**Kick-off: robot vacuum mop with charging dock**

Customers in flats with hard floors and thin rugs want vacuuming and wet wiping done daily, unattended. We need a home robot that does both, and the dock it charges on. Plan for 300,000 sets a year.

**Getting about**
- Turn on the spot inside a 420 mm circle, soft bristles aside, and pass under furniture with 105 mm of clearance.
- Drive at 0.25 m/s or more and cross 20 mm door sills.
- Map the home, also in the dark. Never drive down stairs.
- Notice a touch on furniture at 5 N or less.
- Weigh no more than 4 kg, so that anyone can carry it.

**Cleaning**
- At least 1.8 kPa of suction at the fan, and a floor brush at least 130 mm wide.
- Hold 200 ml of dust and 150 ml of water.
- Release no water while the robot stands still or has no mop fitted.
- The owner empties it, and clears hair from the floor brush, without tools.

**Power**
- 14.4 V battery, 33 W rated power, 1.3 hours per charge.
- The dock stands with its back against a wall. The robot may arrive 30 mm off to either side and must still charge.
- Metal that a child can touch on the dock must be dead while the robot is away.
- Mains plug to GB 1002. Household appliance safety to IEC 60335.

**Environment**
Indoors, with dust, hair, pet fluff and splashed water.

**Who makes it**
We are a household appliance maker with our own toolroom, plastics shop and assembly lines. Around us are the trade's usual suppliers: die casters, pressing and turning shops, spring makers, rubber and textile converters, board assemblers, and makers of motors, sensors, batteries and packaging.

Please come back with a layout, the main sizing, and an honest list of what falls short.

---

**What the floor asks for**

At 4 kg or less the robot weighs under 40 N. I plan for 3.6 kg, or 35 N: about 12 N on each drive wheel, and the rest on a front caster and the floor brush. With rubber on a hard floor at a friction of 0.6, the wheels can push 2 × 12 × 0.6 = 14 N before they slip. That sets the useful drive force, and the push the robot can give a table leg.

**Round, because it must turn in 420 mm**

A D-shaped body puts the brush right at the wall. But a D 350 mm wide and long, turning about its middle, sweeps its corners at 247 mm, a circle of 495 mm. A round body fits. Mine is 347 mm wide over the rub strip and 350 mm long. The axle lies 12 mm behind the centre, so the nose sweeps 189 mm, a 378 mm circle.

**Seeing in the dark**

A camera would sit flush in the lid, but it needs light. A spinning laser scanner doesn't. It stands above the lid under a fixed guard, whose roof is at 94.5 mm. An infrared sensor in the nose finds the dock's beams, and four downward sensors in the front rim look for stairs.

**Who gets the middle**

Dust and water share one box in the centre, lifted out through a hinged lid. Water could ride in the mop carrier and seep out by gravity, but then it would go on seeping when the robot stops. A small pump feeds three outlets over the cloth instead, and magnets with Hall switches tell whether box and mop are fitted.

The box steps up over the floor brush. Its dust side holds about 180 ml behind the brush and 115 ml above it, less about 60 ml for the duct's hood, filter and grip: 235 ml. The water side holds about 200 ml.

Air runs from the brush through a soft bellows into the box, through a pleated filter in its rear door, to the blower behind it, and out through slots in the rear flank.

**Wheels that follow the floor**

Fixed wheels would hang free when a sill carries the belly just ahead of them. Each wheel therefore sits on a trailing arm that drops 20 degrees, or 25 mm. The arm is also the gear case. A tension spring pulls about 17.5 N at 39.5 mm above the pivot, and the wheel stands 73 mm behind it: 17.5 × 39.5 / 73 = 9.5 N at the tyre. That is less than the 12 N the body puts on it, so the arm rests on its stop on level floor.

The motor gives 5.5 mN m at 5,500 rpm. Three gear stages make 46/12 × 52/12 × 44/12 = 61:1, which gives 90 rpm and 0.32 m/s on a 68 mm wheel. After losses each wheel has 0.25 N m, or 7.4 N at the tyre. Two give 15 N, about what the floor can hold.

Lifting a wheel over a 20 mm edge takes 12 N × 31 mm = 0.37 N m, within the 0.7 N m peak. Whether the tread grips such an edge needs a test.

**A floor brush that lifts out**

With its motor in line, the brush module would be 182 + 41 = 223 mm long, against 210 mm between the wheel housings. The brush would shrink to 137 mm before any clearance. So the motor lies ahead of the roller and drives it through 9.2:1 gears at 1,200 rpm with 0.07 N m, or 3.6 N at the blade tips. Blades and bristles work over 150 mm.

The frame floats on two pivots. A guard with four hooks holds the roller in. Its square drive is tapered, so the roller tilts 9 degrees and comes out by hand.

The side brush turns at 150 rpm through 53:1. Its 0.04 N m gives 0.6 N at the bristle tips, 69 mm out, enough for crumbs and gentle on cables.

**Feeling a touch**

The front half of the skin is a bumper with 3.5 mm of stroke. It hangs on four lugs in the deck. Two sprung levers return it and cut light gates. Each spring pulls about 2 N on a 15 mm arm, and the bumper pushes at 29 mm, so the pair needs some 2 N plus friction.

**Materials and moulds**

At 300,000 a year nearly every large piece is injection moulded. Body, ducts and box are ABS. The gear cases are PC-ABS, which stays stiffer beside warm motors. Gears alternate between acetal and PA6, because unlike plastics wear each other less. Main walls are 2 to 3 mm with rounded inside corners, and most faces lean 0.6 to 1 degree to leave the mould. Slides are kept for real side openings, such as the bumper's window, the box's doorway, the dock's two windows.

Tyres and side brush are soft TPE moulded over acetal hubs. TPE doesn't stick to acetal, so lugs key them. Gaskets, roller blades and cloth are die cut, springs are coiled, and charging contacts are stamped brass.

Motors, blower, scanner, pump, battery, sensors, bearings, pins and screws are bought.

**Wiring**

The main board lies flat in the nose over the battery, with most of its plugs along the edges. Plugs with different pin-outs differ in series or pin count, so no lead does harm in a wrong socket. Leads to the arms and the brush frame end in free loops.

**The dock**

Two sprung strips, each 120 mm long, meet two contacts on the robot's tail. Each strip pushes back with 0.9 to 1.9 N, and the wall behind takes the push. The strips stay dead until the dock finds the robot's 10 k resistor across them.

**Building and servicing**

The chassis takes ducts, blower, pump, brush frame, side drive and wheel modules from above, then the board. The top shell closes over them with five screws from below. Then come bumper, battery, bottom cover, roller and guard. The battery comes out from below after the side brush and seven cover screws.

**Check against the brief**

- Turning circle 420 mm: met, 378 mm. Soft bristles reach further.
- Height 105 mm: met, 94.5 mm.
- Mass 4 kg: not shown yet. 3.6 kg is an estimate; the pieces' weights have to be summed, with 0.2 kg of water in the tank.
- Speed 0.25 m/s: met, 0.32 m/s at rated load.
- Sills of 20 mm: **missed**. The bumper's underside is at 18 mm, with two pads at 16 mm. Skids lift the nose over about 16 mm, still to be tested. With the mop fitted, its carrier rides only 3 mm above the floor. A blunt front edge would stand 6 mm below the belly and catch on lower sills, so a ramp 12 mm long leads down to it. The ramp is 206 mm wide and ends short of the wheels. Behind and outside them the edge stays blunt, and may still catch on a sill crossed at an angle. Bumper underside, pads and skid tips must rise above 20 mm, which lifts the chassis rim and its stair sensors too; how to fit that rim round the wheel housings and the side drive has to be worked out. The climb then has to be tested, with and without the mop. The model that follows has neither this higher rim nor the turret's switch named below, and both must be in it before release.
- Mapping in the dark: met by the laser. The guard has no touch switch of its own, so a shelf that catches only the turret goes unfelt. It must float on a switch that trips below 5 N, and the scanner, which hangs on the same four screws, needs its own fixing; the room this needs round the spinning head has to be worked out.
- Stairs: to be tested. All four sensors sit in the front half, so the robot may only reverse over floor it has just seen.
- Touch at 5 N: **missed** at the turret. At the bumper to be tested; 3 to 4 N expected with friction.
- Suction 1.8 kPa: to be tested at the fan, rated 2.1 kPa and run at 1.85 kPa. That is under 3% to spare, less than a fan's tolerance may take. Its maker must guarantee 1.8 × (16/15)² = 2.05 kPa at 16,000 rpm, and 15,000 rpm down to the pack's 12 V, or a stronger fan is needed.
- Brush 130 mm: met, 150 mm.
- Dust 200 ml, water 150 ml: met, about 235 and 200 ml.
- No stray water: the pump stops, but a full tank stands 61 mm above the outlets. The pump's valves must hold that 0.6 kPa; to be tested.
- No tools: met for box and roller. The side brush needs a screwdriver.
- 14.4 V, 33 W, 1.3 h: to be tested. With every motor and the electronics at full rated load the robot would draw about 46 W, which leaves 1.0 h. So the controller reads the pack's current and holds the average over each minute at 33 W: 14.4 V × 3.2 Ah / 33 W = 1.4 h. The fan runs at 15,000 rpm instead of its rated 16,000. That takes 20 W × (15/16)³ = 16.5 W and gives 2.1 kPa × (15/16)² = 1.85 kPa. Side brush, pump, scanner and processor take 5.6 W, which leaves 11 W for wheels and roller, rated at 20 W together. The wheels keep their short peaks for sills, and the roller slows to make up for them. Whether 11 W cleans rugs well enough needs the test.
- Docking 30 mm off: met, the strips are straight for 54 mm each way. Both contacts, 5 mm high, lie wholly on their 11 mm strips, and 2 mm of each still touches with a 5 mm rug under the dock. With the upper strip 4 mm higher, a 3 mm rug would break the charge; as it is, one of 7 mm does.
- Dock against a wall: met, plug and lead lie in a rebate under it.
- Dead strips: planned in the dock's circuit, not proven. Its sensing voltage and the resistance it accepts have to be set so that a wet hand across the strips doesn't switch them on.
- GB 1002 plug: met by the bought adapter. IEC 60335: to be tested.
- Dust, hair and splashed water: to be tested.
- 300,000 a year: moulding, stamping and die cutting suit it. Whether your shops keep pace depends on cycle times, cavities and assembly times, which have to be worked out.

design.py (build123d, millimetres) builds the pieces and their assembly, and ends with product, the parts list, where each made piece names the folder of its shop programs. Part 1 of 5:

FILE: design.py
"""Robot vacuum mop with a laser turret, its mop carrier and its charging dock. x forward, y left, z up."""
from math import acos, atan2, cos, degrees, hypot, radians, sin, tan

from build123d import *


# Body
SHELL, WALL, THIN, DRAFT, FINE_DRAFT, SHUT_DRAFT = 3, 2.5, 2, 1, 0.6, 3.5
CORNER_R, ROOT_R, THIN_R, RIB_R = 1.5, 1.2, 1, 0.8  # inside corners: where walls cross, at their roots, between thin walls, and at ribs and bosses
BODY_R, SKIRT, LEAN = 172.5, 18, 6  # radius at the skirt's edge, its height, and the flank's lean
DECK, DECK_TOP, DECK_R, DECK_X, RIM_TOP = 70, 73.5, 159.4, 3.9, 77
SKIRT_END, BUMPER_END, BUMPER_X, BUMPER_FOOT, BUMPER_TRAVEL = -4.5, 0.5, 3.5, 20, 3.5
RUB_Z, RUB_THICK = (21, 30.5), 1.5
KEEPER_PAD, KEEPER_PAD_Z = (60, 67), 16  # angles, and its underside
GATE_RELIEF, GATE_RELIEF_DEEP, GATE_LAND = (8, 10), 0.7, 9  # under the vestiges of the bumper's and the dock wall's gates, and at the bottom cover's
WINDOW, WINDOW_Z = (36, 9), 45  # in the nose
VENT_ANGLE, VENT_WALL_TOP, VENT_Z, VENT_HIGH, VENT_Y, VENT_END = 50, 70, (34, 40, 46, 52, 58), 3.2, (45, 104), 122
CONTACT_Z, CONTACT_R, CONTACT_ANGLE, CONTACT_WIDE, CONTACT_PROUD, STRIP = (42, 66), 170, 11, 5, 1.2, 0.4  # at the rear
CONTACT_LANDS = [(3.8, 3.8), (4.8, 4)]  # how far each land reaches below and above its contact's middle
LID_R, LID_UNDER, LID_TOP, SEAM = 158, 73.8, 76.6, 0.5
KEY_X, KEY_PAD, KEY_PITCH, KEY_PEG_Y = 123, (34, 19), 20, 14
TURRET, TURRET_R, TURRET_TOP, COLLAR_R, SLIT_Z = (-92, 0), 36, 94.5, 42, (78, 87.5)

# Chassis
FLOOR, FLOOR_TOP, BELLY_R, LIP_R, LIP, LIP_TOP, NOSE_R, TAIL_R = 12, 15.5, 142, 148, 20.3, 23.5, 161, 168.6
PILLARS, PILLAR_TOP, RIB_TOP = [(128, -64), (112, 96), (-66, 133), (-66, -133), (-153, 0)], 58, 44
BAY, BAY_TOP, BAY_SCREWS, BAY_HOLE, BAY_HOLE_SIZE, PACK_SIDE = (74.5, 113.5, -44.5, 28), 50, [(100, -53), (100, 36)], (106, 19), (9, 13), 37.2
COVER_SCREWS, COVER_SINK = BAY_SCREWS + [(84, 60), (-24, 98), (-24, -98), (-118, 40), (-100, -92)], 1.9
VENT_FEET, VENT_FOOT_Z = [(-157, 38), (-157, -38), (-110, 118), (-110, -118)], 28
CLIFF_R, CLIFF_LUG_R, CLIFF_ANGLES, CLIFF_Z = 152.5, 141, (17, -17, 56, -56), (22, 30)
BOW_ANGLE, SKID_Y, SKID, WEDGE_Y, WEDGE = 66, 21, [(170, 17), (142, 4.5, 6), (137, 4.5, 6), (124, 9.5)], (-60, -8, 45), [(82, 9.5), (66, 5, 2), (63.5, 5)]  # ramps (x, z) that lift the nose and the guard over a sill
SPEAKER, SPEAKER_D = (108, 68), 23

# Screws for plastics: clearance hole, pilot hole and boss
BIG, SMALL = (3.2, 2.3, 6), (2.5, 1.7, 4.6)

# Gears: teeth, module, profile shift
PINION, FIRST, FIRST_PINION, SECOND, SECOND_PINION = (12, 0.5, 0.3), (44, 0.5, -0.3), (12, 0.6, 0.3), (52, 0.6, -0.3), (12, 0.8, 0.3)
WHEEL_GEAR, SIDE_GEAR, IDLER, ROLLER_GEAR = (46, 0.8, -0.3), (40, 0.8, -0.3), (38, 0.6, -0.3), (30, 0.6, 0.3)
BACKLASH, PIN_D, PIN_BORE, PIN_Z = 0.15, 2, 2.15, 0.5
CASE_DEEP, CASE_OUT, HUB_END, LOW_LEVEL, HIGH_LEVEL = 15, 17, 14.6, (2.7, 9.5), (10, 14)

# Motors, with the faces of the standard frames 370, 385 and 500: bearing boss, shaft, and the spacing and thread of the two screws
WHEEL_MOTOR = dict(can=24.4, long=30.8, boss=6.4, shaft=2, spacing=17, thread=3)
ROLLER_MOTOR = dict(can=27.7, long=38, boss=10, shaft=2.3, spacing=16, thread=2.5)
SIDE_MOTOR = dict(can=32, long=19.5, boss=6.4, shaft=2, spacing=17, thread=2.5)
MOTOR_SCREWS, MOTOR_SCREW_LONG, MOTOR_TAPPED = {3: (0.5, 5.6, 2.4), 2.5: (0.45, 5, 2.1)}, 5, 4.2  # pitch, head and its height, to ISO 7045

# Wheel modules
AXLE, ARM_Y, WHEEL_R, WHEEL_Z, HUB_R, HUB_WEB, TREADS = (-12, 34), 129, 34, (-19, -1), 29.5, (-13, -11), 20
TRAIN_ANGLE, PIVOT, HORN, EAR, DROP = 13, (73, -8), (62, 31.5), (-22, 21.5), 20  # on the arm, from the axle
ARM_SCREWS, BEARING_Z, SHAFT_D, SHAFT_FLATS = [HORN, (-16.5, -16.5), (55, -6)], -3.5, 8, 6
HOUSING, HOUSING_SEAT, HOUSING_ROOF, HOUSING_SCREWS = (-51.5, 69.5, 105, 150.5), 26, 59, [(-56, 120), (30, 155), (74, 110.5)]
SPRING_Y, SPRING_POST_X, DROP_SWITCH, DROP_SWITCH_SCREW, DROP_SWITCH_Z = 140.5, -30, (30.5, 120.5), (21, 120.5), 64.5
SWITCH_BODY, BUTTON_Z, BUTTON_OUT, BUTTON_TRAVEL, FINGER = (6, 12), -4.6, 2.5, 2, (5.6, 10.5)  # the arm's finger, and its length
WHEEL_SPRING = dict(wire=0.8, outer=6.5, active_coils=47, free_length=48)

# Caster
CASTER, CASTER_R, CASTER_TRAIL, CASTER_WELL, CASTER_BOSS, FORK_ROOF, STEM_D = (138, 0), 11, 5, (17, 30), (29, 39), (24, 26.5), 4

# Roller module
ROLLER, ROLLER_R, ROLLER_Y, CORE_R, TUNNEL_R, TUNNEL_Y, TUNNEL_FOOT = (32, 20), 20, (-86, 71), 8, 21.5, (-91, 74), 8
FRAME_PIVOT, FLOAT, SADDLE_Y, CAP_SCREW_X, CAP_PEG_X, ROLLER_TRAIN_ANGLE = (72, 19), (-5, 2.5), (-52, 95), 80, 85.5, 24
CASE_EARS, GUARD_BARS, GUARD_SNAPS, GUARD_Z = [(14, 38.5), (40, 45)], (-34, 19), (-62, 47), 5.5
SQUARE, SQUARE_LONG, CROWN, CROWN_ANGLE, ROLLER_HUB_D, ROLLER_TILT = 6, 8, 3, 11, 13, 9  # the drive's tip is tapered and its socket flared, so that the roller tilts out from below
ROLLER_BEARING, ROLLER_BEARING_Z = (12, 21, 5), 4  # ball bearing 6801: bore, outside and width; its place in the case
HUB_PRESS, RIB_PRESS, CRUSH_RIB, CRUSH_RIBS = 0.04, 0.2, 1.6, 8  # its interference on the gear's hub and at the foot of its seat's ribs; their diameter and number
BLADE_ROOT, BLADE_THICK, ROW_GROOVE, ROW_Z, CHEVRON = 7.2, 1.5, 2.4, (7.2, 10.4), 2.6
THROAT, THROAT_SLOPE, THROAT_OUT, THROAT_IN, THROAT_RIM = (21.5, -16, 43.8), 18, (26, 64), (16, 54), 2.5
BELLOWS_HIGH, BELLOWS_FOLD, BELLOWS_WALL, FOAM, FOAM_SQUEEZED = 6, 5.5, 0.6, 2, 1.4  # the bellows follows the float from 3.7 to 10.7 high
BELLOWS_CREST, BELLOWS_FLANGE = 1.6, 1.5  # the height of its fold's crest; the side of its square flanges
DUCT_Y, DUCT_REAR, DUCT_CREST, DUCT_SEAT, DUCT_SCREWS = (-52.5, 20.5), -0.7, (40, 53.8), 50.5, [(66.5, -30), (66.5, 12)]

# Side brush
SIDE_HUB, SIDE_FACE, SIDE_TRAIN, SIDE_ANGLE, SIDE_ARM_Z, SIDE_ARM_R, TUFT_R = (108, -95), 41.5, (-170, -85, -30), -10, 7.7, 28, 69
SIDE_MOUNTS, SIDE_SCREWS = [(126.5, -77), (68, -73)], [(67, -90), (100, -50.5)]
SIDE_HUB_R, SIDE_HUB_Z = 6.2, (5.5, 11.4)

# Bumper levers and sensors
LEVER, LEVER_Z, LEVER_TIP_ANGLE, LEVER_TAIL, LEVER_EYE, LEVER_POST = (148, 24), 41.5, 19, 24, 15, (133, 52)
LEVER_SPRING = dict(wire=0.4, outer=4.8, active_coils=18, free_length=15.5)
GATE, GATE_BEAM, GATE_SCREW, GATE_PEG, GATE_Z = (124, 17), 2.7, (124, 7), (124, 2.6), 37  # the beam lies 1.3 from the lever's flag
FRONT_SCREW, FRONT_PEG, FRONT_Z, PEG_D = (147.5, 0), (153.5, 0), 41, 1.6
BUMPER_POST, BUMPER_BOSS_R, BUMPER_BOSS_ANGLES = (138, 78), 168.3, (11, -11, 52, -52, 80, -80)
LUG_R, LUG_Z, NOSE_LUG_Y, END_LUG_X, LUG_PLAY = 152, 71.7, (31, 41), (10, 20), 3  # the bumper hangs on four lugs in rebates of the deck
BUMPER_LIP_R, BUMPER_LIP_X, END_TAB = 160.5, 2, (15, 24, 155)  # room to yaw round the lid; tabs under the chassis hold its ends down

# Lid hinges and scanner
HINGE, HINGE_Y, HINGE_WIDE, HINGE_BAND, LID_SWING = (-100.7, 69), 80, 26, (12, 15.9), 95
COVER_BOSSES, COVER_SEAT = [(-112, 60), (-112, -60), (-98, 108), (-98, -108)], 68
SCANNER_LUG_R, SCANNER_Z, SCANNER_MOTOR = 39.3, 65, (0, 48)

# Dust and water box, air path and water path
BOX, BOX_Z, BOX_STEP, DIVIDER_Y, FILL, WELL_FOOT = (-44, 58, -88, 88), (16.5, 70), (-2.1, 53), 15.5, (-20, 55), 55
STEP_GAP, HOOD_Y, HOOD_TOP, BOX_LIFT, GRIP_X = 4.4, (-56.5, 24.5), (43.5, 57.6), 85, -16
CATCH_X, CATCH_ROOT, CATCH_SWING, CATCH_BARB = 20, 58, 5.5, [(1.6, WELL_FOOT), (1.4, 70.7), (0.2, 71.9)]  # the barb: out from the box's side, and z
DOOR_AT, DOORWAY, DOOR_HALF, DOOR_PIVOT, DOOR_PIN, DOOR_LUG, DOOR_SWING = (-42, -36, 40), (92, 36), 49.5, 66.4, 2.8, (44.8, 48.6), 130  # the middle of its inner face
HASP, HASP_THICK, HASP_CATCH, HASP_SWING = (14, 19), 1.5, 14, 5  # width and length; the barb's face, from the door
FILTER, FILTER_DEEP, PLEATS, TRAY_DEEP, OUTLET_AT, OUTLET = (88, 31.6), 13, 36, 9, (-33, 35), (86, 28)
FLAP, FLAP_ROOT, FLAP_THICK, FLAP_SWING = (-11, 14, -29.5, 29.5), 9.5, 0.5, 40
MAGNET, BOX_MAGNET_AT, BOX_SENSOR = (5, 20, 3), (53, 3.5, 57.8), (67.2, 6.5)
BLOWER, BLOWER_R, BLOWER_Z, BLOWER_LUG_R, BLOWER_LUG_ANGLES, BLOWER_LUG_Z = (-99, -48), 33, 28.5, 38, (70, 200, 290), 32
PLENUM, PLENUM_TOP, INTAKE_R, INTAKE_TOP, INTAKE_SCREWS = (-61, -47.3, -84, 14), 53.5, 28, 27, [(-54, 19.5), (-54, -89.5), (-112, -80)]
EXHAUST = [(-136, -14), (-105.5, -14), (-105.5, 58), (-122, 108.5), (-142.5, 79.5), (-156, 47.5), (-136, 25)]
EXHAUST_Z, EXHAUST_SCREWS = (28, 50), [(-100.5, 18), (-141, 13)]
VALVE, PUMP_PORTS, OUTLET_X, OUTLET_Y = (-22, 55), [(-56, 71), (-56, 79)], -70, (-45, 0, 45)
PUMP, PUMP_Z, PUMP_SCREWS, HOSE_BEND = (-70, 75), 30, [(-77, 62), (-77, 88)], 7

# Main board
BOARD_OUTLINE, BOARD_Z, BOARD_THICK, PROCESSOR = [(64, -47), (146, -47), (146, 52), (118, 83), (64, 83)], 57, 1.6, (82, -13)
ANTENNA, ANTENNA_THICK, ANTENNA_AT, ANTENNA_PAD = (30, 8), 0.3, (103, -105), (13, -14.5)  # on the side gear case, clear of metal; its lead's pad, from the processor module's centre
BAY_POSTS, BOARD_PILLARS, BOARD_HOLE, BOARD_HOLE_D = [(104, -16), (80, 14)], [(124, -38), (124, 38), (99, 49)], (107, 21), 14.5
PLUGS = {"battery": (99, 21, 0), "left wheel": (72.5, 83, 90), "pump": (87, 83, 90), "charge": (98, 83, 90), "scanner": (109, 83, 90), "speaker": (124, 76.4, 42), "roller": (133, 66.4, 42),  # mouth, and the way it faces
         "left sensors": (146, 34, 0), "front sensor": (146, 0, 0), "right sensors": (146, -34, 0), "side brush": (104, -37, -90), "blower": (86, -47, -90), "right wheel": (72.5, -47, -90)}

# Mop carrier, in its working place under the robot
MOP_R, MOP_X, MOP_TONGUE, MOP_PLATE, MOP_RIM, CLOTH, SCRUB_X = 163, (-152, -52), (-7, 97), (3.8, 6.3), 14.7, 3, -93
MOP_RAMP = (12, 206)  # length and width of the ramp that leads from the belly down to the carrier's front edge
BLOCK, BLOCK_TOP, LATCH_PEG, LATCH_SEAT, LATCH_OUT, LATCH_TRAVEL, LATCH_HALF = (-168, -152, -20, 20), 15.7, (-160, 13), 7, (25.5, 33), 2.5, 4.5
RAIL_X, RAIL_Y, RAIL_Z, RAIL_RAMP = (-85, -65), 110, 9, (5, 1.1)  # rails and hooks each have a ramp of this length and height
MOP_MAGNET_AT, MOP_SENSOR, MOP_SENSOR_PEG, MOP_SENSOR_Z = (-88, 45.5, 5.6), (-77, 47.5), (-82, 47.5), 20
BLOCK_CORNER, BINDING = 4, 5
LATCH_SPRING = dict(wire=0.45, outer=5, active_coils=8, free_length=19)
MOP_LIES_AT, MOP_YAW = (-179, -6), 7

# Dock
DOCK, DOCK_AT, DOCK_YAW, DOCK_FOOT, DOCK_BASE, DOCK_WALL, DOCK_TOP = (160, 58), (-239.5, -72.5), 34, 1, 17, 110, 112
DOCK_STRIP_Z, DOCK_CARRIER, DOCK_STRIP, DOCK_FACE, DOCK_TAB_X = (43, 67), (124, 14.4), (120, 11), -35.5, 15
DOCK_FRAME_Y, DOCK_TRAVEL, DOCK_PEG_X, DOCK_PILLAR_X, DOCK_PILLAR_TOP = -14, 4, 40, 67, 97
DOCK_STRIP_PROUD = 0.2  # of its carrier's rim, so that the robot's contacts bear on metal
DOCK_TOE, DOCK_TOE_Z = 2.2, 3
DOCK_BOARD, DOCK_BOARD_Z, DOCK_BOARD_PITCH, DOCK_BOARD_PEG, DOCK_RIM = (84, 22), 96, 76, (-38, -7), 3.7
BEAM_Y, BEAM_PITCH, BAFFLE, BAFFLE_DEEP, BAFFLE_PEG_X, BAFFLE_PEG = -6, 7, (26, 8), 5.6, 16, 2  # three emitters on the board, each in a cell of the baffle
LAMP_Y, PIPE, PIPE_END = 8, (6.4, 3), -6.6  # the lamp stands on the back of the board, and shines into the light guide
DOCK_REBATE, REBATE_TOP, JACK_Y, JACK_Z = (-90, 9, 16.5, 40), 14.5, 17.3, 9.5  # plug and lead lie in it, so the dock stands flat against a wall
DOCK_WIRE_X, DOCK_WIRE_Y = (6.3, 2.1), 2.5  # the board's solder holes, plus and minus: the jack's on the right, the strips' on the left
DOCK_SPRING = dict(wire=0.4, outer=6.5, active_coils=9, free_length=23)


def flank(z):
    """The body's outer radius at height z."""
    return BODY_R - (z - SKIRT) * tan(radians(LEAN))


def underside(r):
    """The height of the chassis's underside at radius r."""
    return FLOOR + (LIP - FLOOR) * min(max((r - BELLY_R) / (LIP_R - BELLY_R), 0), 1)


def polar(r, angle, origin=(0, 0)):
    return origin[0] + r * cos(radians(angle)), origin[1] + r * sin(radians(angle))


def swung(point, centre, angle):
    dx, dy = point[0] - centre[0], point[1] - centre[1]
    return polar(hypot(dx, dy), degrees(atan2(dy, dx)) + angle, centre)


def both(*points):
    """Left-hand points, then their mirror images on the right."""
    return [(x, side * y) for side in (1, -1) for x, y in points]


def train(meshes, angles):
    """The centres of a gear train, from its output to its motor."""
    centres = [(0, 0)]
    for (wheel, pinion), angle in zip(meshes, angles):
        centres.append(polar((wheel[0] + pinion[0]) * wheel[1] / 2, angle, centres[-1]))
    return centres


WHEEL_MESHES = [(WHEEL_GEAR, SECOND_PINION), (SECOND, FIRST_PINION), (FIRST, PINION)]
SIDE_MESHES = [(SIDE_GEAR, SECOND_PINION), (SECOND, FIRST_PINION), (FIRST, PINION)]
ROLLER_MESHES = [(ROLLER_GEAR, IDLER), (IDLER, FIRST_PINION), (FIRST, PINION)]
WHEEL_CENTRES = train(WHEEL_MESHES, [TRAIN_ANGLE] * 3)
SIDE_CENTRES = train(SIDE_MESHES, SIDE_TRAIN)
ROLLER_CENTRES = train(ROLLER_MESHES, [-ROLLER_TRAIN_ANGLE] * 3)
WHEEL_MOTOR_TURN, SIDE_MOTOR_TURN, ROLLER_MOTOR_TURN = TRAIN_ANGLE + 90, SIDE_TRAIN[2] + 90, 90 - ROLLER_TRAIN_ANGLE
ROLLER_SCREWS = [polar(15.3, 245, ROLLER_CENTRES[2]), polar(15.6, 70, ROLLER_CENTRES[1]), polar(14, 200)]
ARM_PIVOT = (AXLE[0] + PIVOT[0], AXLE[1] + PIVOT[1])
SCANNER_LUGS = [polar(SCANNER_LUG_R, 45 + 90 * k) for k in range(4)]
BLOWER_LUGS = [polar(BLOWER_LUG_R, a) for a in BLOWER_LUG_ANGLES]
BUMPER_BOSSES = [polar(BUMPER_BOSS_R, a, (BUMPER_X, 0)) for a in BUMPER_BOSS_ANGLES]
LEVER_TIP = polar(flank(LEVER_Z + 1.5) - SHELL - 3, LEVER_TIP_ANGLE, (BUMPER_X, 0))
KEYS = [(KEY_X - KEY_PITCH / 2, 0), (KEY_X + KEY_PITCH / 2, 0)]
ON_X = Plane.YZ  # sketch (y, z), depth along +x
ON_Y = Plane.XZ  # sketch (x, z), depth along -y


# Sketches
def outline(*points):
    """A polygon; a third number rounds that corner."""
    with BuildSketch() as sketch:
        area = sum(a[0] * b[1] - a[1] * b[0] for a, b in zip(points, points[1:] + points[:1]))
        Polygon(*[p[:2] for p in (points if area > 0 else points[::-1])], align=None)
        for x, y, radius in (p for p in points if len(p) == 3):
            fillet(sketch.vertices().sort_by_distance((x, y, 0))[0], radius)
    return sketch.sketch


def rect(x0, x1, y0, y1, r=0):
    with BuildSketch() as sketch:
        with Locations(((x0 + x1) / 2, (y0 + y1) / 2)):
            RectangleRounded(abs(x1 - x0), abs(y1 - y0), r) if r else Rectangle(abs(x1 - x0), abs(y1 - y0))
    return sketch.sketch


def panel(size, grow=0, r=0, at=(0, 0)):
    return rect(at[0] - size[0] / 2 - grow, at[0] + size[0] / 2 + grow, at[1] - size[1] / 2 - grow, at[1] + size[1] / 2 + grow, r)


def grown(box, by, r=0):
    return rect(box[0] - by, box[1] + by, box[2] - by, box[3] + by, r)


def discs(d, *points):
    with BuildSketch() as sketch:
        with Locations(*(points or [(0, 0)])):
            Circle(d / 2)
    return sketch.sketch


def oval(size, grow=0, at=(0, 0)):
    with BuildSketch() as sketch:
        with Locations(at):
            SlotOverall(size[0] + 2 * grow, size[1] + 2 * grow)
    return sketch.sketch


def wrap(*circles, grow=0):
    """The outline of a band laid round circles (x, y, r)."""
    circles = [(x, y, r + grow) for x, y, r in circles]
    runs = []
    for a in circles:
        for b in circles:
            if (gap := hypot(b[0] - a[0], b[1] - a[1])) > abs(a[2] - b[2]):
                normal = degrees(atan2(b[1] - a[1], b[0] - a[0]) - acos((a[2] - b[2]) / gap)) % 360
                reach = [c[0] * cos(radians(normal)) + c[1] * sin(radians(normal)) + c[2] for c in (a, *circles)]
                if max(reach) < reach[0] + 1e-6:
                    runs.append((normal, a, b))
    runs.sort()
    with BuildSketch() as sketch:
        with BuildLine():
            for (normal, a, b), (onward, _, _) in zip(runs, runs[1:] + runs[:1]):
                Line(polar(a[2], normal, a), polar(b[2], normal, b))
                CenterArc(b[:2], b[2], normal, (onward - normal) % 360)
        make_face()
    return sketch.sketch


def bar(a, b, d):
    return wrap((*a, d / 2), (*b, d / 2))


def mirrored(*sketches):
    """Left-hand sketches, and their mirror images on the right."""
    return [*sketches, *[sketch.mirror(Plane.XZ) for sketch in sketches]]


def wedge(a0, a1, r=260):
    return outline((0, 0), polar(r, a0), polar(r, (a0 + a1) / 2), polar(r, a1))


def flats(grow=0):
    return discs(SHAFT_D + grow) & panel((SHAFT_FLATS + grow, 20))


def teeth(gear):
    """An involute spur outline at 20 degrees, with a tooth on +x."""
    count, module, shift = gear
    pitch, angle = count * module / 2, radians(20)
    base, tip, root = pitch * cos(angle), pitch + module * (1 + shift), pitch - module * (1.25 - shift)
    involute = lambda a: tan(a) - a
    at_pitch = (radians(90) + 2 * shift * tan(angle) - BACKLASH / 2) / count
    half = lambda r: degrees(at_pitch + involute(angle) - involute(acos(min(base / r, 1))))
    foot = base if base > root + 0.2 * module else root
    radii = (foot, (foot + tip) / 2, tip)
    edges = []
    for k in range(count):
        mid, onward = 360 * k / count, 360 * (k + 1) / count
        rise, fall = [polar(r, mid - half(r)) for r in radii], [polar(r, mid + half(r)) for r in radii[::-1]]
        gap = [fall[-1], *([polar(root, mid + half(root)), polar(root, onward - half(root))] if foot > root else []), polar(foot, onward - half(foot))]
        edges += [Edge.make_three_point_arc(*rise), Edge.make_line(rise[-1], fall[0]), Edge.make_three_point_arc(*fall), *map(Edge.make_line, gap, gap[1:])]
    return Face(Wire(edges))


# Features
def prism(sketch, z0, z1, draft=0, on=Plane.XY):
    """The sketch at z0, extruded to z1; draft narrows it toward z1."""
    solids = []
    for face in (face for s in (sketch if isinstance(sketch, list) else [sketch]) for face in s.faces()):
        solid = extrude(face if face.normal_at().Z > 0 else -face, amount=abs(z1 - z0), taper=draft, mode=Mode.PRIVATE).solid()
        solids.append(on.location * Pos(0, 0, z0) * (solid if z1 > z0 else solid.mirror(Plane.XY)))
    return solids


def cupped(sketch, z0, z1, draft, r):
    """A prism whose edges at z1 are rounded."""
    return [solid.fillet(r, [edge for edge in solid.edges() if abs((edge @ 0.5).Z - z1) < 0.01]) for solid in prism(sketch, z0, z1, draft)]


def lathed(profile, at=(0, 0), a0=0, arc=360):
    """The profile (r, z) turned about an upright axis."""
    return [Pos(*at) * Rot(0, 0, a0) * revolve(Plane.XZ * outline(*profile), Axis.Z, arc, mode=Mode.PRIVATE).solid()]


def pad(*args, **words):
    add(prism(*args, **words))


def cut(*args, **words):
    add(prism(*args, **words), mode=Mode.SUBTRACT)


def less(solids, *tools):
    return list(solids[0].cut(*[s for tool in tools for s in tool]).solids())


def common(solids, tool):
    return [s for solid in solids for s in (solid & tool[0]).solids()]


def cone_of(grow, z0, z1, x=0):
    """All that lies inside the body's flank, grown by so much."""
    return lathed([(0, z0), (flank(z0) + grow, z0), (flank(z1) + grow, z1), (0, z1)], (x, 0))


def twin(sketch, half, draft=DRAFT, z=0):
    """The sketch extruded both ways from its parting plane."""
    return prism(sketch, z, z + half, draft) + prism(sketch, z, z - half, draft)


def rod(d, start, end):
    return [Solid.make_cylinder(d / 2, (Vector(end) - Vector(start)).length, Plane(start, z_dir=Vector(end) - Vector(start)))]


def sharp_edges(shape, where=lambda p: True, inside=True):
    """The edges of a shape's sharp inside corners, or of its outside ones, whose middle p lies where it is asked for."""
    sides, found = {}, []
    for face in shape.faces():
        for edge in face.edges():
            sides.setdefault(edge, []).append((face, edge))
    for (face, edge), (other, _) in (pair for pair in sides.values() if len(pair) == 2):
        if where(p := edge @ 0.5) and face.normal_at(p).cross(other.normal_at(p)).dot(edge % 0.5) * (-1 if inside else 1) > 0.2:
            found.append(edge)
    return ShapeList(found)


def upright(edge):
    return abs((edge % 0.5).Z) > 0.97


def rounded(solids, r, where):
    """The solids, with their outside edges rounded where it is asked for."""
    return [solid.fillet(r, sharp_edges(solid, where, inside=False)) for solid in solids]


def rooted(solids, level, r):
    """Walls, ribs or bosses that grow from a face at this level, with their roots rounded. Their feet lie sunk in that face."""
    grown_on = []
    for solid in solids:
        base = min(solid.faces(), key=lambda face: abs(face.center().Z - level))
        whole = (solid + Solid.extrude(Face(base.outer_wire().offset_2d(r + 0.1)), base.normal_at() * 0.5)).solid()
        grown_on.append(whole.fillet(r, sharp_edges(whole, lambda p: abs(p.Z - level) < 0.01)))
    return grown_on


def spring(sizes, length):
    with BuildPart() as part:
        pad(discs(sizes["outer"]) - discs(sizes["outer"] - 2 * sizes["wire"]), 0, length)
    return part.part


# The skin
def vent_opening(play=0):
    return prism(Pos(-play, 0) * wedge(180 - VENT_ANGLE, 180 + VENT_ANGLE), SKIRT - 1, VENT_WALL_TOP - play / 2, 3)


TONGUE_IN = flank(DECK) - DECK_R


def box_catches(profile):
    """A profile (out from the box's side, z) at each of the two catches that hold the box down on its seals."""
    sections = [outline(*[(s * (BOX[3] + u), z) for u, z in profile]) for s in (1, -1)]
    return common(prism(sections, CATCH_X - 6, CATCH_X + 6, on=ON_X), prism(panel((9.6, 220), at=(CATCH_X, 0)), WELL_FOOT, LID_TOP, 3))


def under_catches():
    return box_catches([(-3, WELL_FOOT), *CATCH_BARB, (-2, CATCH_BARB[-1][1])])


def catch_windows():
    return prism(mirrored(rect(CATCH_X - 8, CATCH_X + 8, BOX[3] - 5, BOX[3] + 7, 1.5)), DECK_TOP, CATCH_ROOT, 3)


def make_top_shell():
    hinges = both((HINGE[0], HINGE_Y))
    lugs = [(TURRET[0] + x, y) for x, y in SCANNER_LUGS]
    pockets = [rect(x - 4.5, x + 28, y - HINGE_WIDE / 2 - 0.6, y + HINGE_WIDE / 2 + 0.6, 1.6) for x, y in hinges]
    with BuildPart() as shell:
        rim = [(157, DECK), (157, DECK_TOP), (159.2, DECK_TOP, THIN_R), (159.2, 75), (162, RIM_TOP, 1), (flank(RIM_TOP), RIM_TOP, 3.2), (BODY_R, SKIRT), (BODY_R - SHELL, SKIRT), (flank(75) - SHELL, 75, CORNER_R), (DECK_R, DECK)]
        ahead = prism(rect(SKIRT_END + 0.6, 200, -200, 200), 80, 10, FINE_DRAFT)
        add(less(lathed(rim), ahead, vent_opening()))
        pad(discs(2 * 160) & rect(-200, SKIRT_END - 0.5, -200, 200), DECK, DECK_TOP)
        pad(discs(2 * DECK_R, (DECK_X, 0)) & rect(SKIRT_END - 1, 200, -200, 200), DECK, DECK_TOP, DRAFT)
        # Tongues that close the gap behind the bumper's ends, and leave it room to yaw
        tongue = [(DECK_R - 2, DECK), (DECK_R - 2, DECK_TOP), (flank(DECK_TOP) - TONGUE_IN + 1.8, DECK_TOP), (BODY_R - TONGUE_IN + 1.8, SKIRT), (BODY_R - TONGUE_IN, SKIRT), (DECK_R, DECK)]
        link = [(flank(DECK_TOP) - TONGUE_IN + 0.8, DECK_TOP), (flank(DECK_TOP) - 1, DECK_TOP), (BODY_R - 1, SKIRT), (BODY_R - TONGUE_IN + 0.8, SKIRT)]
        behind = prism(rect(-200, SKIRT_END - 2.6, -200, 200), 10, 80, FINE_DRAFT)
        add(less(lathed(tongue, (DECK_X, 0)), behind, prism(rect(9, 200, -200, 200), 80, 10, FINE_DRAFT)) + less(lathed(link), behind, ahead))
        # Ribs, well for the box, hinge pockets, bosses
        ribs = [rect(-135, -133, -74, 74), rect(-152, -47, -46, -44), rect(-150, -128, -1, 1)] + mirrored(rect(-115, -47, 99, 101), rect(-94, -50, 121, 123), rect(-85, -83, 92, 129), rect(83, 85, 92, 130), rect(72, 106, 111, 113), rect(-76, -74, 92, 131))
        arcs = [s for r, a0, a1, low in ((152, 121, 161, 54), (152, 199, 239, 54), (152, 37, 61, 59), (152, -61, -24, 59), (154.6, 78, 102, 57), (154.6, 258, 282, 57)) for s in
                common(lathed([(r, DECK), (r + 0.25, low), (r + SHELL - 0.25, low), (r + SHELL, DECK)], a0=a0 - 2, arc=a1 - a0 + 4), prism(wedge(a0, a1), DECK, 50, FINE_DRAFT))]
        add(rooted(prism(ribs, DECK, DECK - 5, FINE_DRAFT), DECK, THIN_R) + rooted(arcs, DECK, ROOT_R))
        cut(mirrored(rect(-26, 2, 103, 133, 3)), DECK, DECK + 1.4)
        cut(mirrored(rect(LUG_R - 6.5, 200, NOSE_LUG_Y[0] - LUG_PLAY, NOSE_LUG_Y[1] + LUG_PLAY, 1), rect(END_LUG_X[0] - 5.5, 100, LUG_R - 4, 200, 1)), DECK_TOP, LUG_Z - 0.1)  # for the bumper's lugs
        blocks = prism(grown(BOX, 4.4, 7.2), DECK, WELL_FOOT, DRAFT) + prism(discs(8.4, *lugs), DECK, SCANNER_Z, DRAFT) + prism(discs(8.8, *COVER_BOSSES), DECK, COVER_SEAT - THIN, DRAFT)
        blocks += cupped([rect(x - 6.5, x + 30, y - HINGE_WIDE / 2 - 2.6, y + HINGE_WIDE / 2 + 2.6, 3.6) for x, y in hinges], DECK, HINGE[1] - HINGE_BAND[1] - 2.6, DRAFT, THIN_R + THIN)
        add(rooted(prism(discs(BIG[2] + 0.4, *PILLARS), DECK, PILLAR_TOP, DRAFT), DECK, RIB_R))
        add(rooted(blocks, DECK, ROOT_R) + prism(discs(3, *both((KEY_X, KEY_PEG_Y))), DECK, DECK - 3) + prism([panel((8.4, HINGE_WIDE + 13), r=1, at=p) for p in hinges], DECK, HINGE[1] - 4.1, DRAFT))
        add(prism(grown(BOX, 1.7, 4.5), DECK_TOP, WELL_FOOT - 1, DRAFT) + prism(discs(69, TURRET), DECK_TOP, DECK - THIN, DRAFT) + prism(oval(KEY_PAD, 0.3, (KEY_X, 0)), DECK_TOP, DECK, DRAFT)
            + prism(discs(5.6, *lugs), DECK_TOP, SCANNER_Z - 1, FINE_DRAFT) + prism(discs(5.3, *COVER_BOSSES), DECK_TOP, COVER_SEAT, DRAFT) + cupped(pockets, DECK_TOP, HINGE[1] - HINGE_BAND[1] - 0.6, DRAFT, THIN_R), mode=Mode.SUBTRACT)
        add(prism([panel((4.4, HINGE_WIDE + 9), at=p) for p in hinges], DECK_TOP, HINGE[1] - 2.1, DRAFT) + prism(discs(BIG[1], *PILLARS), PILLAR_TOP, DECK - 2) + prism(discs(SMALL[0], *COVER_BOSSES), COVER_SEAT, COVER_SEAT - THIN), mode=Mode.SUBTRACT)
        # Catches for the box, and ribs that bear the push of the intake's gasket
        add(catch_windows() + under_catches(), mode=Mode.SUBTRACT)
        add(box_catches([*CATCH_BARB, (0.2, 72.2), (1.4, 73.4), (2.8, 73.4), (3.1, WELL_FOOT)]))
        rib = outline(*[(BOX[1] + u, z) for u, z in ((0.05, WELL_FOOT), (0.2, 67), (1.9, 72), (2.5, WELL_FOOT))])
        add([s for y in (-60, 60) for s in prism(rib, y - 1, y + 1, on=ON_Y)])
    return shell.part


def contact_centre(z):
    """Where the axis of a charging contact's curve lies. The crowns follow the dock's face, so both meet their strips at once."""
    return CONTACT_R - flank(CONTACT_Z[0]) - CONTACT_PROUD - (z - CONTACT_Z[0]) * tan(radians(FINE_DRAFT))


CONTACT_TAB_Y = CONTACT_R * sin(radians(CONTACT_ANGLE))


def make_vent_wall():
    top = VENT_WALL_TOP - 0.2
    with BuildPart() as wall:
        add(common(lathed([(BODY_R, SKIRT), (flank(top), top), (flank(top - 0.1) - SHELL, top - 0.1), (flank(SKIRT + 0.1) - SHELL, SKIRT + 0.1)], a0=120, arc=120), vent_opening(0.3)))
        within = cone_of(-1, SKIRT, DECK)
        for z, (below, above) in zip(CONTACT_Z, CONTACT_LANDS):
            land = prism(oval((2 * CONTACT_TAB_Y + 12, below + above), at=(0, z + (above - below) / 2)), -150, -180, DRAFT, ON_X)
            add(less(common(land, prism(discs(2 * CONTACT_R, (contact_centre(z), 0)), SKIRT, DECK)), within))
        # The upper land is cored from behind to the lower one's thickness
        core = prism(panel((2 * CONTACT_TAB_Y + 4, CONTACT_WIDE + 0.6), at=(0, CONTACT_Z[1])), -158, -171, FINE_DRAFT, ON_X)
        add(common(core, prism(discs(2 * (CONTACT_R - CONTACT_PROUD - SHELL), (contact_centre(CONTACT_Z[1]), 0)), SKIRT, DECK)), mode=Mode.SUBTRACT)
        # Feet
        feet = [s for x, y in VENT_FEET for s in prism(rect(y - 4.5, y + 4.5, VENT_FOOT_Z - 0.2, VENT_FOOT_Z + WALL + 0.2), x - 19, x + 3.5, FINE_DRAFT, ON_X)]
        add(common(feet, within))
        cut([bar(p, (p[0] + 8, p[1]), BIG[0]) for p in VENT_FEET], VENT_FOOT_Z - 1, VENT_FOOT_Z + 4)
        slots, run_outs, middle = [], [], sum(VENT_Y) / 2
        for z in VENT_Z:
            on_flank = lambda y, grow: (-((flank(z) + grow) ** 2 - y * y) ** 0.5, y)
            for a, b in ((VENT_Y[0], middle - 1), (middle + 1, VENT_Y[1])):
                slots += prism(rect(a, b, z - VENT_HIGH / 2, z + VENT_HIGH / 2, 1), on_flank(a, 0.5)[0], on_flank(b, -SHELL - 0.5)[0], FINE_DRAFT, ON_X)
            ramp = outline(on_flank(VENT_Y[1] - 3, -1.2), on_flank(VENT_END, 0.2), on_flank(VENT_END, 5), on_flank(VENT_Y[1] - 3, 5))
            run_outs += common(prism(ramp, z - 2, z + 2), prism(rect(VENT_Y[0], 140, z - 1.3, z + 1.3), -145, -105, FINE_DRAFT, ON_X))
        for tools in (slots, run_outs):
            add(tools + [tool.mirror(Plane.XZ) for tool in tools], mode=Mode.SUBTRACT)
        cut([panel((1.6, CONTACT_WIDE + 0.6), at=(side * (CONTACT_TAB_Y + 0.68), z)) for z in CONTACT_Z for side in (1, -1)], -158, -171, FINE_DRAFT, ON_X)
    return wall.part


def make_bumper():
    centre = (BUMPER_X, 0)
    with BuildPart() as bumper:
        profile = [(158.9, 74), (158.9, 75), (162, RIM_TOP, 1), (flank(RIM_TOP), RIM_TOP, 3.2), (flank(BUMPER_FOOT), BUMPER_FOOT), (flank(BUMPER_FOOT) - SHELL, BUMPER_FOOT), (flank(74) - SHELL, 74)]
        add(lathed(profile, centre, -93, 186))
        cut(rect(-30, BUMPER_END + 0.6, -200, 200), 80, 10, FINE_DRAFT)
        ring = discs(2 * flank(LID_TOP) - SHELL, centre) - discs(2 * LUG_R, centre)
        pad([ring & lug for lug in mirrored(rect(100, 200, *NOSE_LUG_Y), rect(*END_LUG_X, 100, 200))], LUG_Z, 74.5)
        cut(discs(2 * BUMPER_LIP_R, (BUMPER_LIP_X, 0)), DECK_TOP - 0.1, RIM_TOP)
        add(common(prism(discs(SMALL[2] + 0.9, *BUMPER_BOSSES), 63, BUMPER_FOOT, FINE_DRAFT), cone_of(-1, SKIRT, DECK, BUMPER_X)))
        ribs = [Pos(*centre) * Rot(0, 0, s * a) * rect(165, 172, -1, 1) for a in (30, 41, 73) for s in (1, -1)]
        add(common(prism(ribs, 68, BUMPER_FOOT + 2, FINE_DRAFT), cone_of(-1, SKIRT, DECK, BUMPER_X)))
        cut(discs(SMALL[1], *BUMPER_BOSSES), BUMPER_FOOT, BUMPER_FOOT + 17)
        cut(oval(WINDOW, at=(0, WINDOW_Z)), 165, 180, on=ON_X)
    return bumper.part


def make_rub_strip():
    low, high = RUB_Z
    with BuildPart() as strip:
        add(lathed([(flank(low), low), (flank(low) + RUB_THICK, low, 0.6), (flank(high) + RUB_THICK, high, 0.6), (flank(high), high)], (BUMPER_X, 0), -90, 180))
    return strip.part


def make_window():
    with BuildPart() as window:
        add(less(common(prism(oval(WINDOW, -0.1, (0, WINDOW_Z)), 160, 180, on=ON_X), cone_of(0, SKIRT, DECK, BUMPER_X)), cone_of(-SHELL - 0.5, SKIRT, DECK, BUMPER_X)))
        add(less(common(prism(oval(WINDOW, 2, (0, WINDOW_Z)), 160, 180, on=ON_X), cone_of(-SHELL, SKIRT, DECK, BUMPER_X)), cone_of(-SHELL - 1.2, SKIRT, DECK, BUMPER_X)))  # flange
        add(common(prism(oval(WINDOW, -1.7, (0, WINDOW_Z)), 160, 180, on=ON_X), cone_of(-1.8, SKIRT, DECK, BUMPER_X)), mode=Mode.SUBTRACT)
    return window.part


def make_bumper_keeper():
    centre = (BUMPER_X, 0)
    with BuildPart() as keeper:
        ring = discs(2 * BODY_R, centre) & rect(BUMPER_END, 200, -200, 200)
        pad(ring - discs(2 * (BODY_R - SHELL), centre), SKIRT, BUMPER_FOOT)
        pad((ring & rect(END_TAB[0] + 2, 200, -200, 200)) - discs(2 * 164, centre), SKIRT, BUMPER_FOOT)
        pad(mirrored(Pos(*centre) * (wedge(*KEEPER_PAD) & discs(2 * BODY_R - 1) - discs(2 * 165))), SKIRT, KEEPER_PAD_Z, 25)
        # Slotted tabs that guide the bumper, and plain ones at its ends; all four lie under the chassis and hold it down
        pad([bar(p, (p[0] + 10, p[1]), 8.4) for p in both(BUMPER_POST)] + mirrored(rect(*END_TAB, BODY_R - 2, 1)), SKIRT, BUMPER_FOOT)
        cut([bar(p, (p[0] + BUMPER_TRAVEL, p[1]), 4.2) for p in both((BUMPER_POST[0] + 0.3, BUMPER_POST[1]))] + [discs(SMALL[0], *BUMPER_BOSSES)], SKIRT, BUMPER_FOOT)
        cut(panel(GATE_RELIEF, r=1, at=(BUMPER_X + BODY_R, 0)), BUMPER_FOOT, BUMPER_FOOT - GATE_RELIEF_DEEP, 10)
    return keeper.part


def lid_disc(side):
    """The glossy disc on one side of the seam."""
    add(lathed([(0, LID_UNDER), (LID_R, LID_UNDER), (LID_R - 0.1, LID_TOP, 0.8), (0, LID_TOP)]))
    cut(rect(TURRET[0] + side * SEAM / 2, -side * 200, -200, 200) + discs(2 * COLLAR_R + 2 * SEAM, TURRET), LID_UNDER, LID_TOP)


def make_lid():
    with BuildPart() as lid:
        lid_disc(1)
        seam = TURRET[0] + SEAM / 2
        cut(outline((seam - 1, LID_UNDER), (seam + 2, LID_UNDER), (seam, LID_TOP - 0.5), (seam - 1, LID_TOP - 0.5)), -LID_R, LID_R, on=ON_Y)  # bevel that swings past the rear cover
        cut([oval(KEY_PAD, 0.7, (KEY_X, 0)), rect(LID_R - 1.5, LID_R + 5, -16, 16, 1)], LID_UNDER, LID_TOP)
        pad(discs(8, *[polar(148, a) for a in (25, -25, 90, -90)]), LID_UNDER, DECK_TOP)  # rests
        pad([rect(HINGE[0] + 16, HINGE[0] + 25, y + s * (HINGE_WIDE / 2 + 0.1), y + s * (HINGE_WIDE / 2 + 1.3)) for _, y in both((0, HINGE_Y)) for s in (1, -1)], LID_UNDER, LID_UNDER - 0.2)  # set the hinges
    return lid.part


def make_rear_cover():
    with BuildPart() as cover:
        lid_disc(-1)
        seam = TURRET[0] - SEAM / 2
        cut(outline((seam - 0.4, LID_TOP), (seam, LID_TOP), (seam, LID_TOP - 0.4)), -LID_R, LID_R, on=ON_Y)  # lets the lid swing past
        pad(discs(SMALL[2] + 0.2, *COVER_BOSSES), LID_UNDER, COVER_SEAT, DRAFT)
        cut(discs(SMALL[1], *COVER_BOSSES), COVER_SEAT, LID_UNDER + 0.4)
        pad([panel((3.4, 2), at=(HINGE[0], y + s * (HINGE_WIDE / 2 + 2.5))) for _, y in both((0, HINGE_Y)) for s in (1, -1)], LID_UNDER, HINGE[1] + 2.15)  # keep the hinge pins down
    return cover.part


def make_lid_hinge():
    """A swan neck about the hinge's axis. Its spoke meets the rear cover's edge when the lid stands past its centre."""
    inner, outer = HINGE_BAND
    edge = (TURRET[0] - SEAM / 2 - HINGE[0], LID_UNDER - HINGE[1])
    spoke = degrees(atan2(edge[1], edge[0])) - (90 - degrees(acos((outer - inner) / 2 / hypot(*edge)))) - LID_SWING
    with BuildPart() as hinge:
        band = (discs(2 * outer) - discs(2 * inner)) & wedge(spoke, 40, 40) & rect(-30, 30, -30, edge[1])
        foot = outline((inner + 1, edge[1]), (26, edge[1]), (26, edge[1] - WALL), (20, edge[1] - WALL - 0.5), (outer - 0.5, 0), (inner + 1, 0))
        neck = band + foot + bar((0, 0), polar((inner + outer) / 2, spoke), outer - inner) + discs(4.6)
        add(twin(neck, HINGE_WIDE / 2, FINE_DRAFT))
        add(twin(discs(4), HINGE_WIDE / 2 + 4, 0))
    return hinge.part


def make_turret_guard():
    low, high = SLIT_Z
    with BuildPart() as guard:
        add(lathed([(0, TURRET_TOP), (TURRET_R - 0.2, TURRET_TOP, 2.5), (TURRET_R, high), (TURRET_R - 2, high), (TURRET_R - 2.4, TURRET_TOP - 2.2, 0.8), (0, TURRET_TOP - 2.2)]))
        add(lathed([(36.9, DECK_TOP), (COLLAR_R, DECK_TOP), (COLLAR_R, LID_TOP), (38.7, LID_TOP + 0.4), (38.4, low), (36.8, low)]))
        post = lathed([(34.4, DECK_TOP), (38.3, DECK_TOP), (38.2, low), (TURRET_R - 0.1, high + 1), (TURRET_R - 1.9, TURRET_TOP - 2), (32.8, TURRET_TOP - 2), (34.3, low)])
        add([s for a in (58, -58, 135, -135) for s in common(post, prism(Rot(0, 0, a) * rect(25, 45, -3.5, 3.5), DECK_TOP, TURRET_TOP, DRAFT))])
        pad(discs(4.7, *SCANNER_LUGS), DECK_TOP, SCANNER_Z + 0.1, FINE_DRAFT)
        cut(discs(SMALL[1], *SCANNER_LUGS), SCANNER_Z, DECK_TOP - 1)
    return guard.part


def make_key_pad():
    with BuildPart() as keys:
        pad(oval(KEY_PAD), DECK, LID_TOP + 0.4, DRAFT)
        fillet(keys.edges().group_by(Axis.Z)[-1], 0.8)
        pad(oval(KEY_PAD, 2) + bar((0, -KEY_PEG_Y), (0, KEY_PEG_Y), 7), DECK, DECK - 1.2)  # web
        cut(oval(KEY_PAD, -2), DECK - 1.2, LID_TOP - 2, DRAFT)
        cut(discs(2.6, *both((0, KEY_PEG_Y))), DECK, DECK - 1.2)
        pad(discs(5, *[(x - KEY_X, y) for x, y in KEYS]), LID_TOP - 2, BOARD_Z + BOARD_THICK + 5.1, 2)  # plungers
    return keys.part


# Mop carrier
def mop_outline(grow=0, tip=22):
    with BuildSketch() as sketch:
        Circle(MOP_R + grow)
        add(rect(MOP_X[0] - grow, MOP_X[1] + grow, -200, 200), mode=Mode.INTERSECT)
        fillet(sketch.vertices().group_by(Axis.X)[-1], tip + grow)
        fillet(sketch.vertices().group_by(Axis.X)[0], 45 + grow)
    return sketch.sketch


def hook_underside(grow):
    """(x, z) from its rear end to its ramped front."""
    (long, high), z = RAIL_RAMP, RAIL_Z + 0.4
    return [(RAIL_X[0] - grow, z), (RAIL_X[1] - long, z), (RAIL_X[1] + grow, z + high * (1 + grow / long))]

def make_mop_carrier():
    under, top = MOP_PLATE
    with BuildPart() as carrier:
        pad(mop_outline(2.8, 7), MOP_RIM, CLOTH, 12)
        add(cupped(mop_outline(0.2, 7), MOP_RIM, top, 12, ROOT_R), mode=Mode.SUBTRACT)
        cut(mop_outline(-2.2), CLOTH, under)
        cut([rect(MOP_X[1] - 5, MOP_X[1] + 5, -RAIL_Y - 4, RAIL_Y + 4), rect(MOP_X[0] - 5, MOP_X[0] + 5, -LATCH_OUT[1] - 2, LATCH_OUT[1] + 2)], MOP_RIM, top, DRAFT)
        cut(rect(MOP_X[1] - 5, MOP_X[1] + 5, -143, 143), MOP_RIM, FLOOR - SHELL - 0.3, DRAFT)
        x0, x1, y0, y1 = BLOCK
        pad(outline((x0, y0, BLOCK_CORNER), (x1 + 1, y0), (x1 + 1, y1), (x0, y1, BLOCK_CORNER)), CLOTH, top)
        pad([rect(x0, x0 + THIN, y0 + BLOCK_CORNER, y1 - BLOCK_CORNER), rect(x1 - THIN, x1, y0, y1), discs(3, *both(LATCH_PEG))], top, BLOCK_TOP, FINE_DRAFT)
        fillet(sharp_edges(carrier.part, lambda p: (p - Vector(x1, 0, top)).length < 0.1), ROOT_R)
        # Hooks for the robot's rails, ribs and drip holes
        pad([rect(*RAIL_X, s * (RAIL_Y - 7), s * (RAIL_Y - 5)) for s in (1, -1)], top, FLOOR - 0.6, DRAFT)
        hook = outline(*hook_underside(-0.3), (RAIL_X[1] - 0.3, FLOOR - 0.6), (RAIL_X[0] + 0.3, FLOOR - 0.6))
        for s in (1, -1):
            pad(hook, s * (RAIL_Y - 6), s * (RAIL_Y - 0.6), on=ON_Y)
        cut([rect(RAIL_X[0] - 0.5, RAIL_X[1] + 0.5, s * (RAIL_Y - 5), s * RAIL_Y) for s in (1, -1)] + [discs(8, *[(OUTLET_X, y) for y in OUTLET_Y])], under, top)
        pad(mirrored(*[rect(-reach, -58, y - 0.8, y + 0.8) for y, reach in ((52, 143), (74, 134), (96, 120))], *[rect(x - 0.8, x + 0.8, 52, 96) for x in (-70, -106)]), top, top + 2.4)
        # Ramp that lifts the front edge over a sill
        x, tip, (long, wide) = MOP_X[1], FLOOR - SHELL - 0.5, MOP_RAMP
        add(runners([(x - 1, CLOTH), (x + 0.5, CLOTH), (x + long, tip - 1, 0.8), (x + long + 0.1, tip), (x + long - 2, tip), (x + 1, top), (x - 1, top)], (0,), wide))
        # Pocket for the magnet that tells the robot that its mop is on
        pad(panel(MAGNET[1::-1], 1.3, 1, MOP_MAGNET_AT[:2]), top, top + 2.2)
        cut(panel(MAGNET[1::-1], 0.1, at=MOP_MAGNET_AT[:2]), MOP_MAGNET_AT[2], top + 2.4)
    return carrier.part


def make_latch():
    """A slider about its own middle plane, with its peg's slot at y = 13 and its finger toward +x."""
    peg, (outer, inner) = LATCH_PEG[1], LATCH_OUT
    thumb = lambda x: (outer + inner) / 2 + (inner - outer) * x / 11.4
    with BuildPart() as latch:
        add(twin(outline((-5.7, 5), (5.7, 5), (5.7, inner, 1), (-5.7, outer, 2)), LATCH_HALF))
        add(twin(outline((4, 22.8), (17.5, 22.8), (17.5, 25.6), (13.6, 27.6), (13.2, 27.6), (13.2, 25.6), (4, 25.6)), 2, 0))
        for end in (LATCH_HALF, -LATCH_HALF):
            cut([rect(-2, 2, peg - 1.65, peg + LATCH_TRAVEL + 1.55), rect(-2.8, 2.8, 0, LATCH_SEAT + 0.08), outline((-3.7, 19.5), (3.7, 19.5), (3.7, thumb(3.7) - 2.8), (-3.7, thumb(-3.7) - 2.8))], end, 0, DRAFT)
            cut([rect(x - 0.6, x + 0.6, thumb(x) - 0.8, inner + 2) for x in (-2.5, 0, 2.5)], end, 0, DRAFT)
    return latch.part


def make_latch_cover():
    x0, x1, y0, y1 = BLOCK
    with BuildPart() as cover:
        pad(outline((x0 + 0.1, y0 + 0.1, BLOCK_CORNER), (x1 - 0.1, y0 + 0.1, 1), (x1 - 0.1, y1 - 0.1, 1), (x0 + 0.1, y1 - 0.1, BLOCK_CORNER)), BLOCK_TOP, BLOCK_TOP + 1.8)
        chamfer(cover.edges().group_by(Axis.Z)[-1], 0.7)
        pad([panel((1.5, 4), at=(LATCH_PEG[0] + s * 5.1, 0)) for s in (1, -1)], BLOCK_TOP, BLOCK_TOP - 2.5)
    return cover.part


def cloth_outline():
    with BuildSketch() as sketch:
        add(mop_outline(-2.4))
        add(rect(MOP_X[1] - 20, MOP_TONGUE[0], -MOP_TONGUE[1], MOP_TONGUE[1], 7))
        fillet([v for v in sketch.vertices() if abs(v.X - MOP_X[1] + 2.4) < 0.1 and abs(abs(v.Y) - MOP_TONGUE[1]) < 0.1], 4)
    return sketch.sketch


def make_mop_cloth():
    # Flat, without pile
    with BuildPart() as cloth:
        pad(cloth_outline(), 0, CLOTH)
    return cloth.part


def make_cloth_binding():
    # Only its run on the cloth's face
    with BuildPart() as binding:
        pad(cloth_outline() - offset(cloth_outline(), -BINDING, mode=Mode.PRIVATE), -0.5, 0)
    return binding.part


def make_scrub_strip():
    with BuildPart() as strip:
        pad(panel((9, 240), r=1, at=(SCRUB_X, 0)), -0.5, 0)
    return strip.part


def make_hook_tape():
    with BuildPart() as tape:
        pad(panel((9, 80), r=3), CLOTH, MOP_PLATE[0])
    return tape.part


# Dock: x along it, its face toward -y
DOCK_PILLARS = [(DOCK_PILLAR_X, 0), (-DOCK_PILLAR_X, 0)]
DOCK_PEGS = [(DOCK_PEG_X, 0), (-DOCK_PEG_X, 0)]
DOCK_FRAME_X = 56
DOCK_RAILS = [(-50, 50, DOCK_FRAME_Y - 1.7, DOCK_FRAME_Y - 0.2), (-50, 50, DOCK_FRAME_Y + THIN + 0.2, DOCK_FRAME_Y + THIN + 1.7)]
DOCK_CARRIER_DEEP = DOCK_FRAME_Y - DOCK_TRAVEL - DOCK_FACE
DOCK_FLANGE = -DOCK[1] / 2 + WALL + (DOCK_STRIP_Z[1] + 10 - DOCK_BASE) * tan(radians(FINE_DRAFT)) - DOCK_FACE


def jack_notch():
    return prism(rect(-5.3, 5.3, JACK_Y - 5, JACK_Y + 1.2), DOCK_BASE, JACK_Z - 4.5, 3) + prism(rect(-6.4, 6.4, JACK_Y - 0.4, JACK_Y + 1.6), DOCK_BASE, REBATE_TOP - ROOT_R, 3)


def dock_rebate():
    return cupped(grown(DOCK_REBATE, 0, 2.5), DOCK_FOOT, REBATE_TOP, SHUT_DRAFT, ROOT_R)


def dock_plinth():
    """The base's outside, which flares to a toe."""
    r, half = DOCK[1] / 2, (DOCK[0] - DOCK[1]) / 2
    side = [(r + DOCK_TOE - 0.1, DOCK_FOOT, 1), (r + DOCK_TOE, DOCK_TOE_Z), (r + DOCK_TOE - 0.1, 4.8, 1.5), (r + 0.2, 8.5, 8), (r, DOCK_BASE)]
    ends = [s for x, a0 in ((half, -90), (-half, 90)) for s in lathed([(0, DOCK_FOOT), *side, (0, DOCK_BASE)], (x, 0), a0, 180)]
    return prism(outline(*side, *[(-p[0], *p[1:]) for p in side[::-1]]), -half, half, on=ON_X) + ends


def make_dock_base():
    floor = DOCK_FOOT + WALL
    with BuildPart() as base:
        add(dock_plinth())
        cut(oval(DOCK, 0.3) - oval(DOCK, -1.6), DOCK_FOOT, 5.5, 2)  # keeps the toe's wall even
        # Spigot for the wall, pillars, socket for the frame, rebate and notch for the jack
        pad(oval(DOCK, 0.01 - WALL), DOCK_BASE, DOCK_BASE + 3)
        room = less(prism(oval(DOCK, -DOCK_RIM), DOCK_BASE + 3, floor, FINE_DRAFT), prism(grown(DOCK_REBATE, 2.1, 4), floor, DOCK_BASE, FINE_DRAFT))
        add(rounded(room, ROOT_R, lambda p: p.Z < floor + 0.1), mode=Mode.SUBTRACT)
        add(rooted(prism(discs(13, *DOCK_PILLARS), floor, DOCK_PILLAR_TOP, DRAFT), floor, ROOT_R))
        foot = (-DOCK_FRAME_X, DOCK_FRAME_X, DOCK_FRAME_Y, DOCK_FRAME_Y + THIN)
        pad(grown(foot, 1.6, 1) - grown(foot, -0.02), floor, floor + 3)
        cut(discs(9.2, *DOCK_PILLARS), DOCK_FOOT, DOCK_PILLAR_TOP - WALL, DRAFT)
        cut(discs(BIG[0], *DOCK_PILLARS), DOCK_PILLAR_TOP - WALL, DOCK_PILLAR_TOP)
        add(dock_rebate(), mode=Mode.SUBTRACT)
        add(jack_notch(), mode=Mode.SUBTRACT)
        cut(panel(GATE_RELIEF[::-1], r=1, at=(0, DOCK[1] / 2 + 1.8)), DOCK_BASE, DOCK_BASE - GATE_RELIEF_DEEP, 10)
    return base.part


def dock_windows():
    return prism([oval(DOCK_CARRIER, 0.3, (0, z)) for z in DOCK_STRIP_Z], 15, 60, on=ON_Y)


def make_dock_wall():
    with BuildPart() as wall:
        pad(oval(DOCK), DOCK_BASE, DOCK_WALL, FINE_DRAFT)
        cut(oval(DOCK, -WALL), DOCK_BASE, DOCK_WALL, FINE_DRAFT)
        add(dock_windows(), mode=Mode.SUBTRACT)
    return wall.part


def make_dock_cap():
    with BuildPart() as cap:
        pad(oval(DOCK, -0.3), DOCK_WALL, DOCK_TOP)
        fillet(cap.edges().group_by(Axis.Z)[-1], 0.7)
        pad([oval(DOCK, -3.4) - oval(DOCK, -4.8)] + [rect(*r) for r in DOCK_RAILS], DOCK_WALL, DOCK_WALL - 2.5)
        pad(discs(BIG[2] + 0.5, *DOCK_PILLARS), DOCK_WALL, DOCK_PILLAR_TOP, FINE_DRAFT)
        cut(discs(BIG[1], *DOCK_PILLARS), DOCK_PILLAR_TOP, DOCK_WALL - 1)
        cut(oval((8, 1.8)), DOCK_WALL, DOCK_TOP)
    return cap.part


PIPE_Z = (DOCK_BOARD_Z + LAMP_Y - PIPE[1] / 2, DOCK_BOARD_Z + LAMP_Y + PIPE[1] / 2)


def make_light_guide():
    (low, high), flange = PIPE_Z, DOCK_WALL - 2
    with BuildPart() as guide:
        pad(oval((8, 1.8), -0.05), DOCK_WALL, DOCK_TOP)
        # Flange, and the pipe from the lamp with its 45 degree mirror
        pad(rect(-6, 6, -1.2, 2.5, 0.8), DOCK_WALL, flange)
        pipe = prism(outline((PIPE_END, low), (1.2 - PIPE[1], low), (1.2, high), (1.2, flange), (-1.5, flange), (-1.5, high), (PIPE_END, high)), -5, 5, on=ON_X)
        add(common(pipe, prism(panel((PIPE[0], 40)), flange, low - 1, DRAFT)))
    return guide.part


def make_beam_baffle():
    """It stands on the board, on z = 0. The side beams each reach from 3 degrees across the dock's axis to 42 outward."""
    pegs, cell, end = [(s * BAFFLE_PEG_X, 0) for s in (1, -1)], (BAFFLE[1] - 2.6) / 2, BAFFLE[0] / 2 - 1.3
    with BuildPart() as baffle:
        pad(panel(BAFFLE, r=1), 0, BAFFLE_DEEP, DRAFT)
        pad(bar(*pegs, 4), 0, 1.5)
        pad(discs(BAFFLE_PEG + 0.08, *pegs), 0, -BOARD_THICK)
        pad(discs(BAFFLE_PEG + 0.08, *pegs), -BOARD_THICK, -BOARD_THICK - 0.8, 20)
        cut([panel((BEAM_PITCH - 1.2, 2 * cell)), *[rect(s * (BEAM_PITCH / 2 + 0.6), s * end, -cell, cell) for s in (1, -1)]], 0, BAFFLE_DEEP - 1.2, DRAFT)
        cut([panel((1.1, 2 * cell - 1)), *[rect(s * (BEAM_PITCH - 0.3), s * (end - 0.2), 0.5 - cell, cell - 0.5) for s in (1, -1)]], BAFFLE_DEEP - 1.2, BAFFLE_DEEP)
    return baffle.part
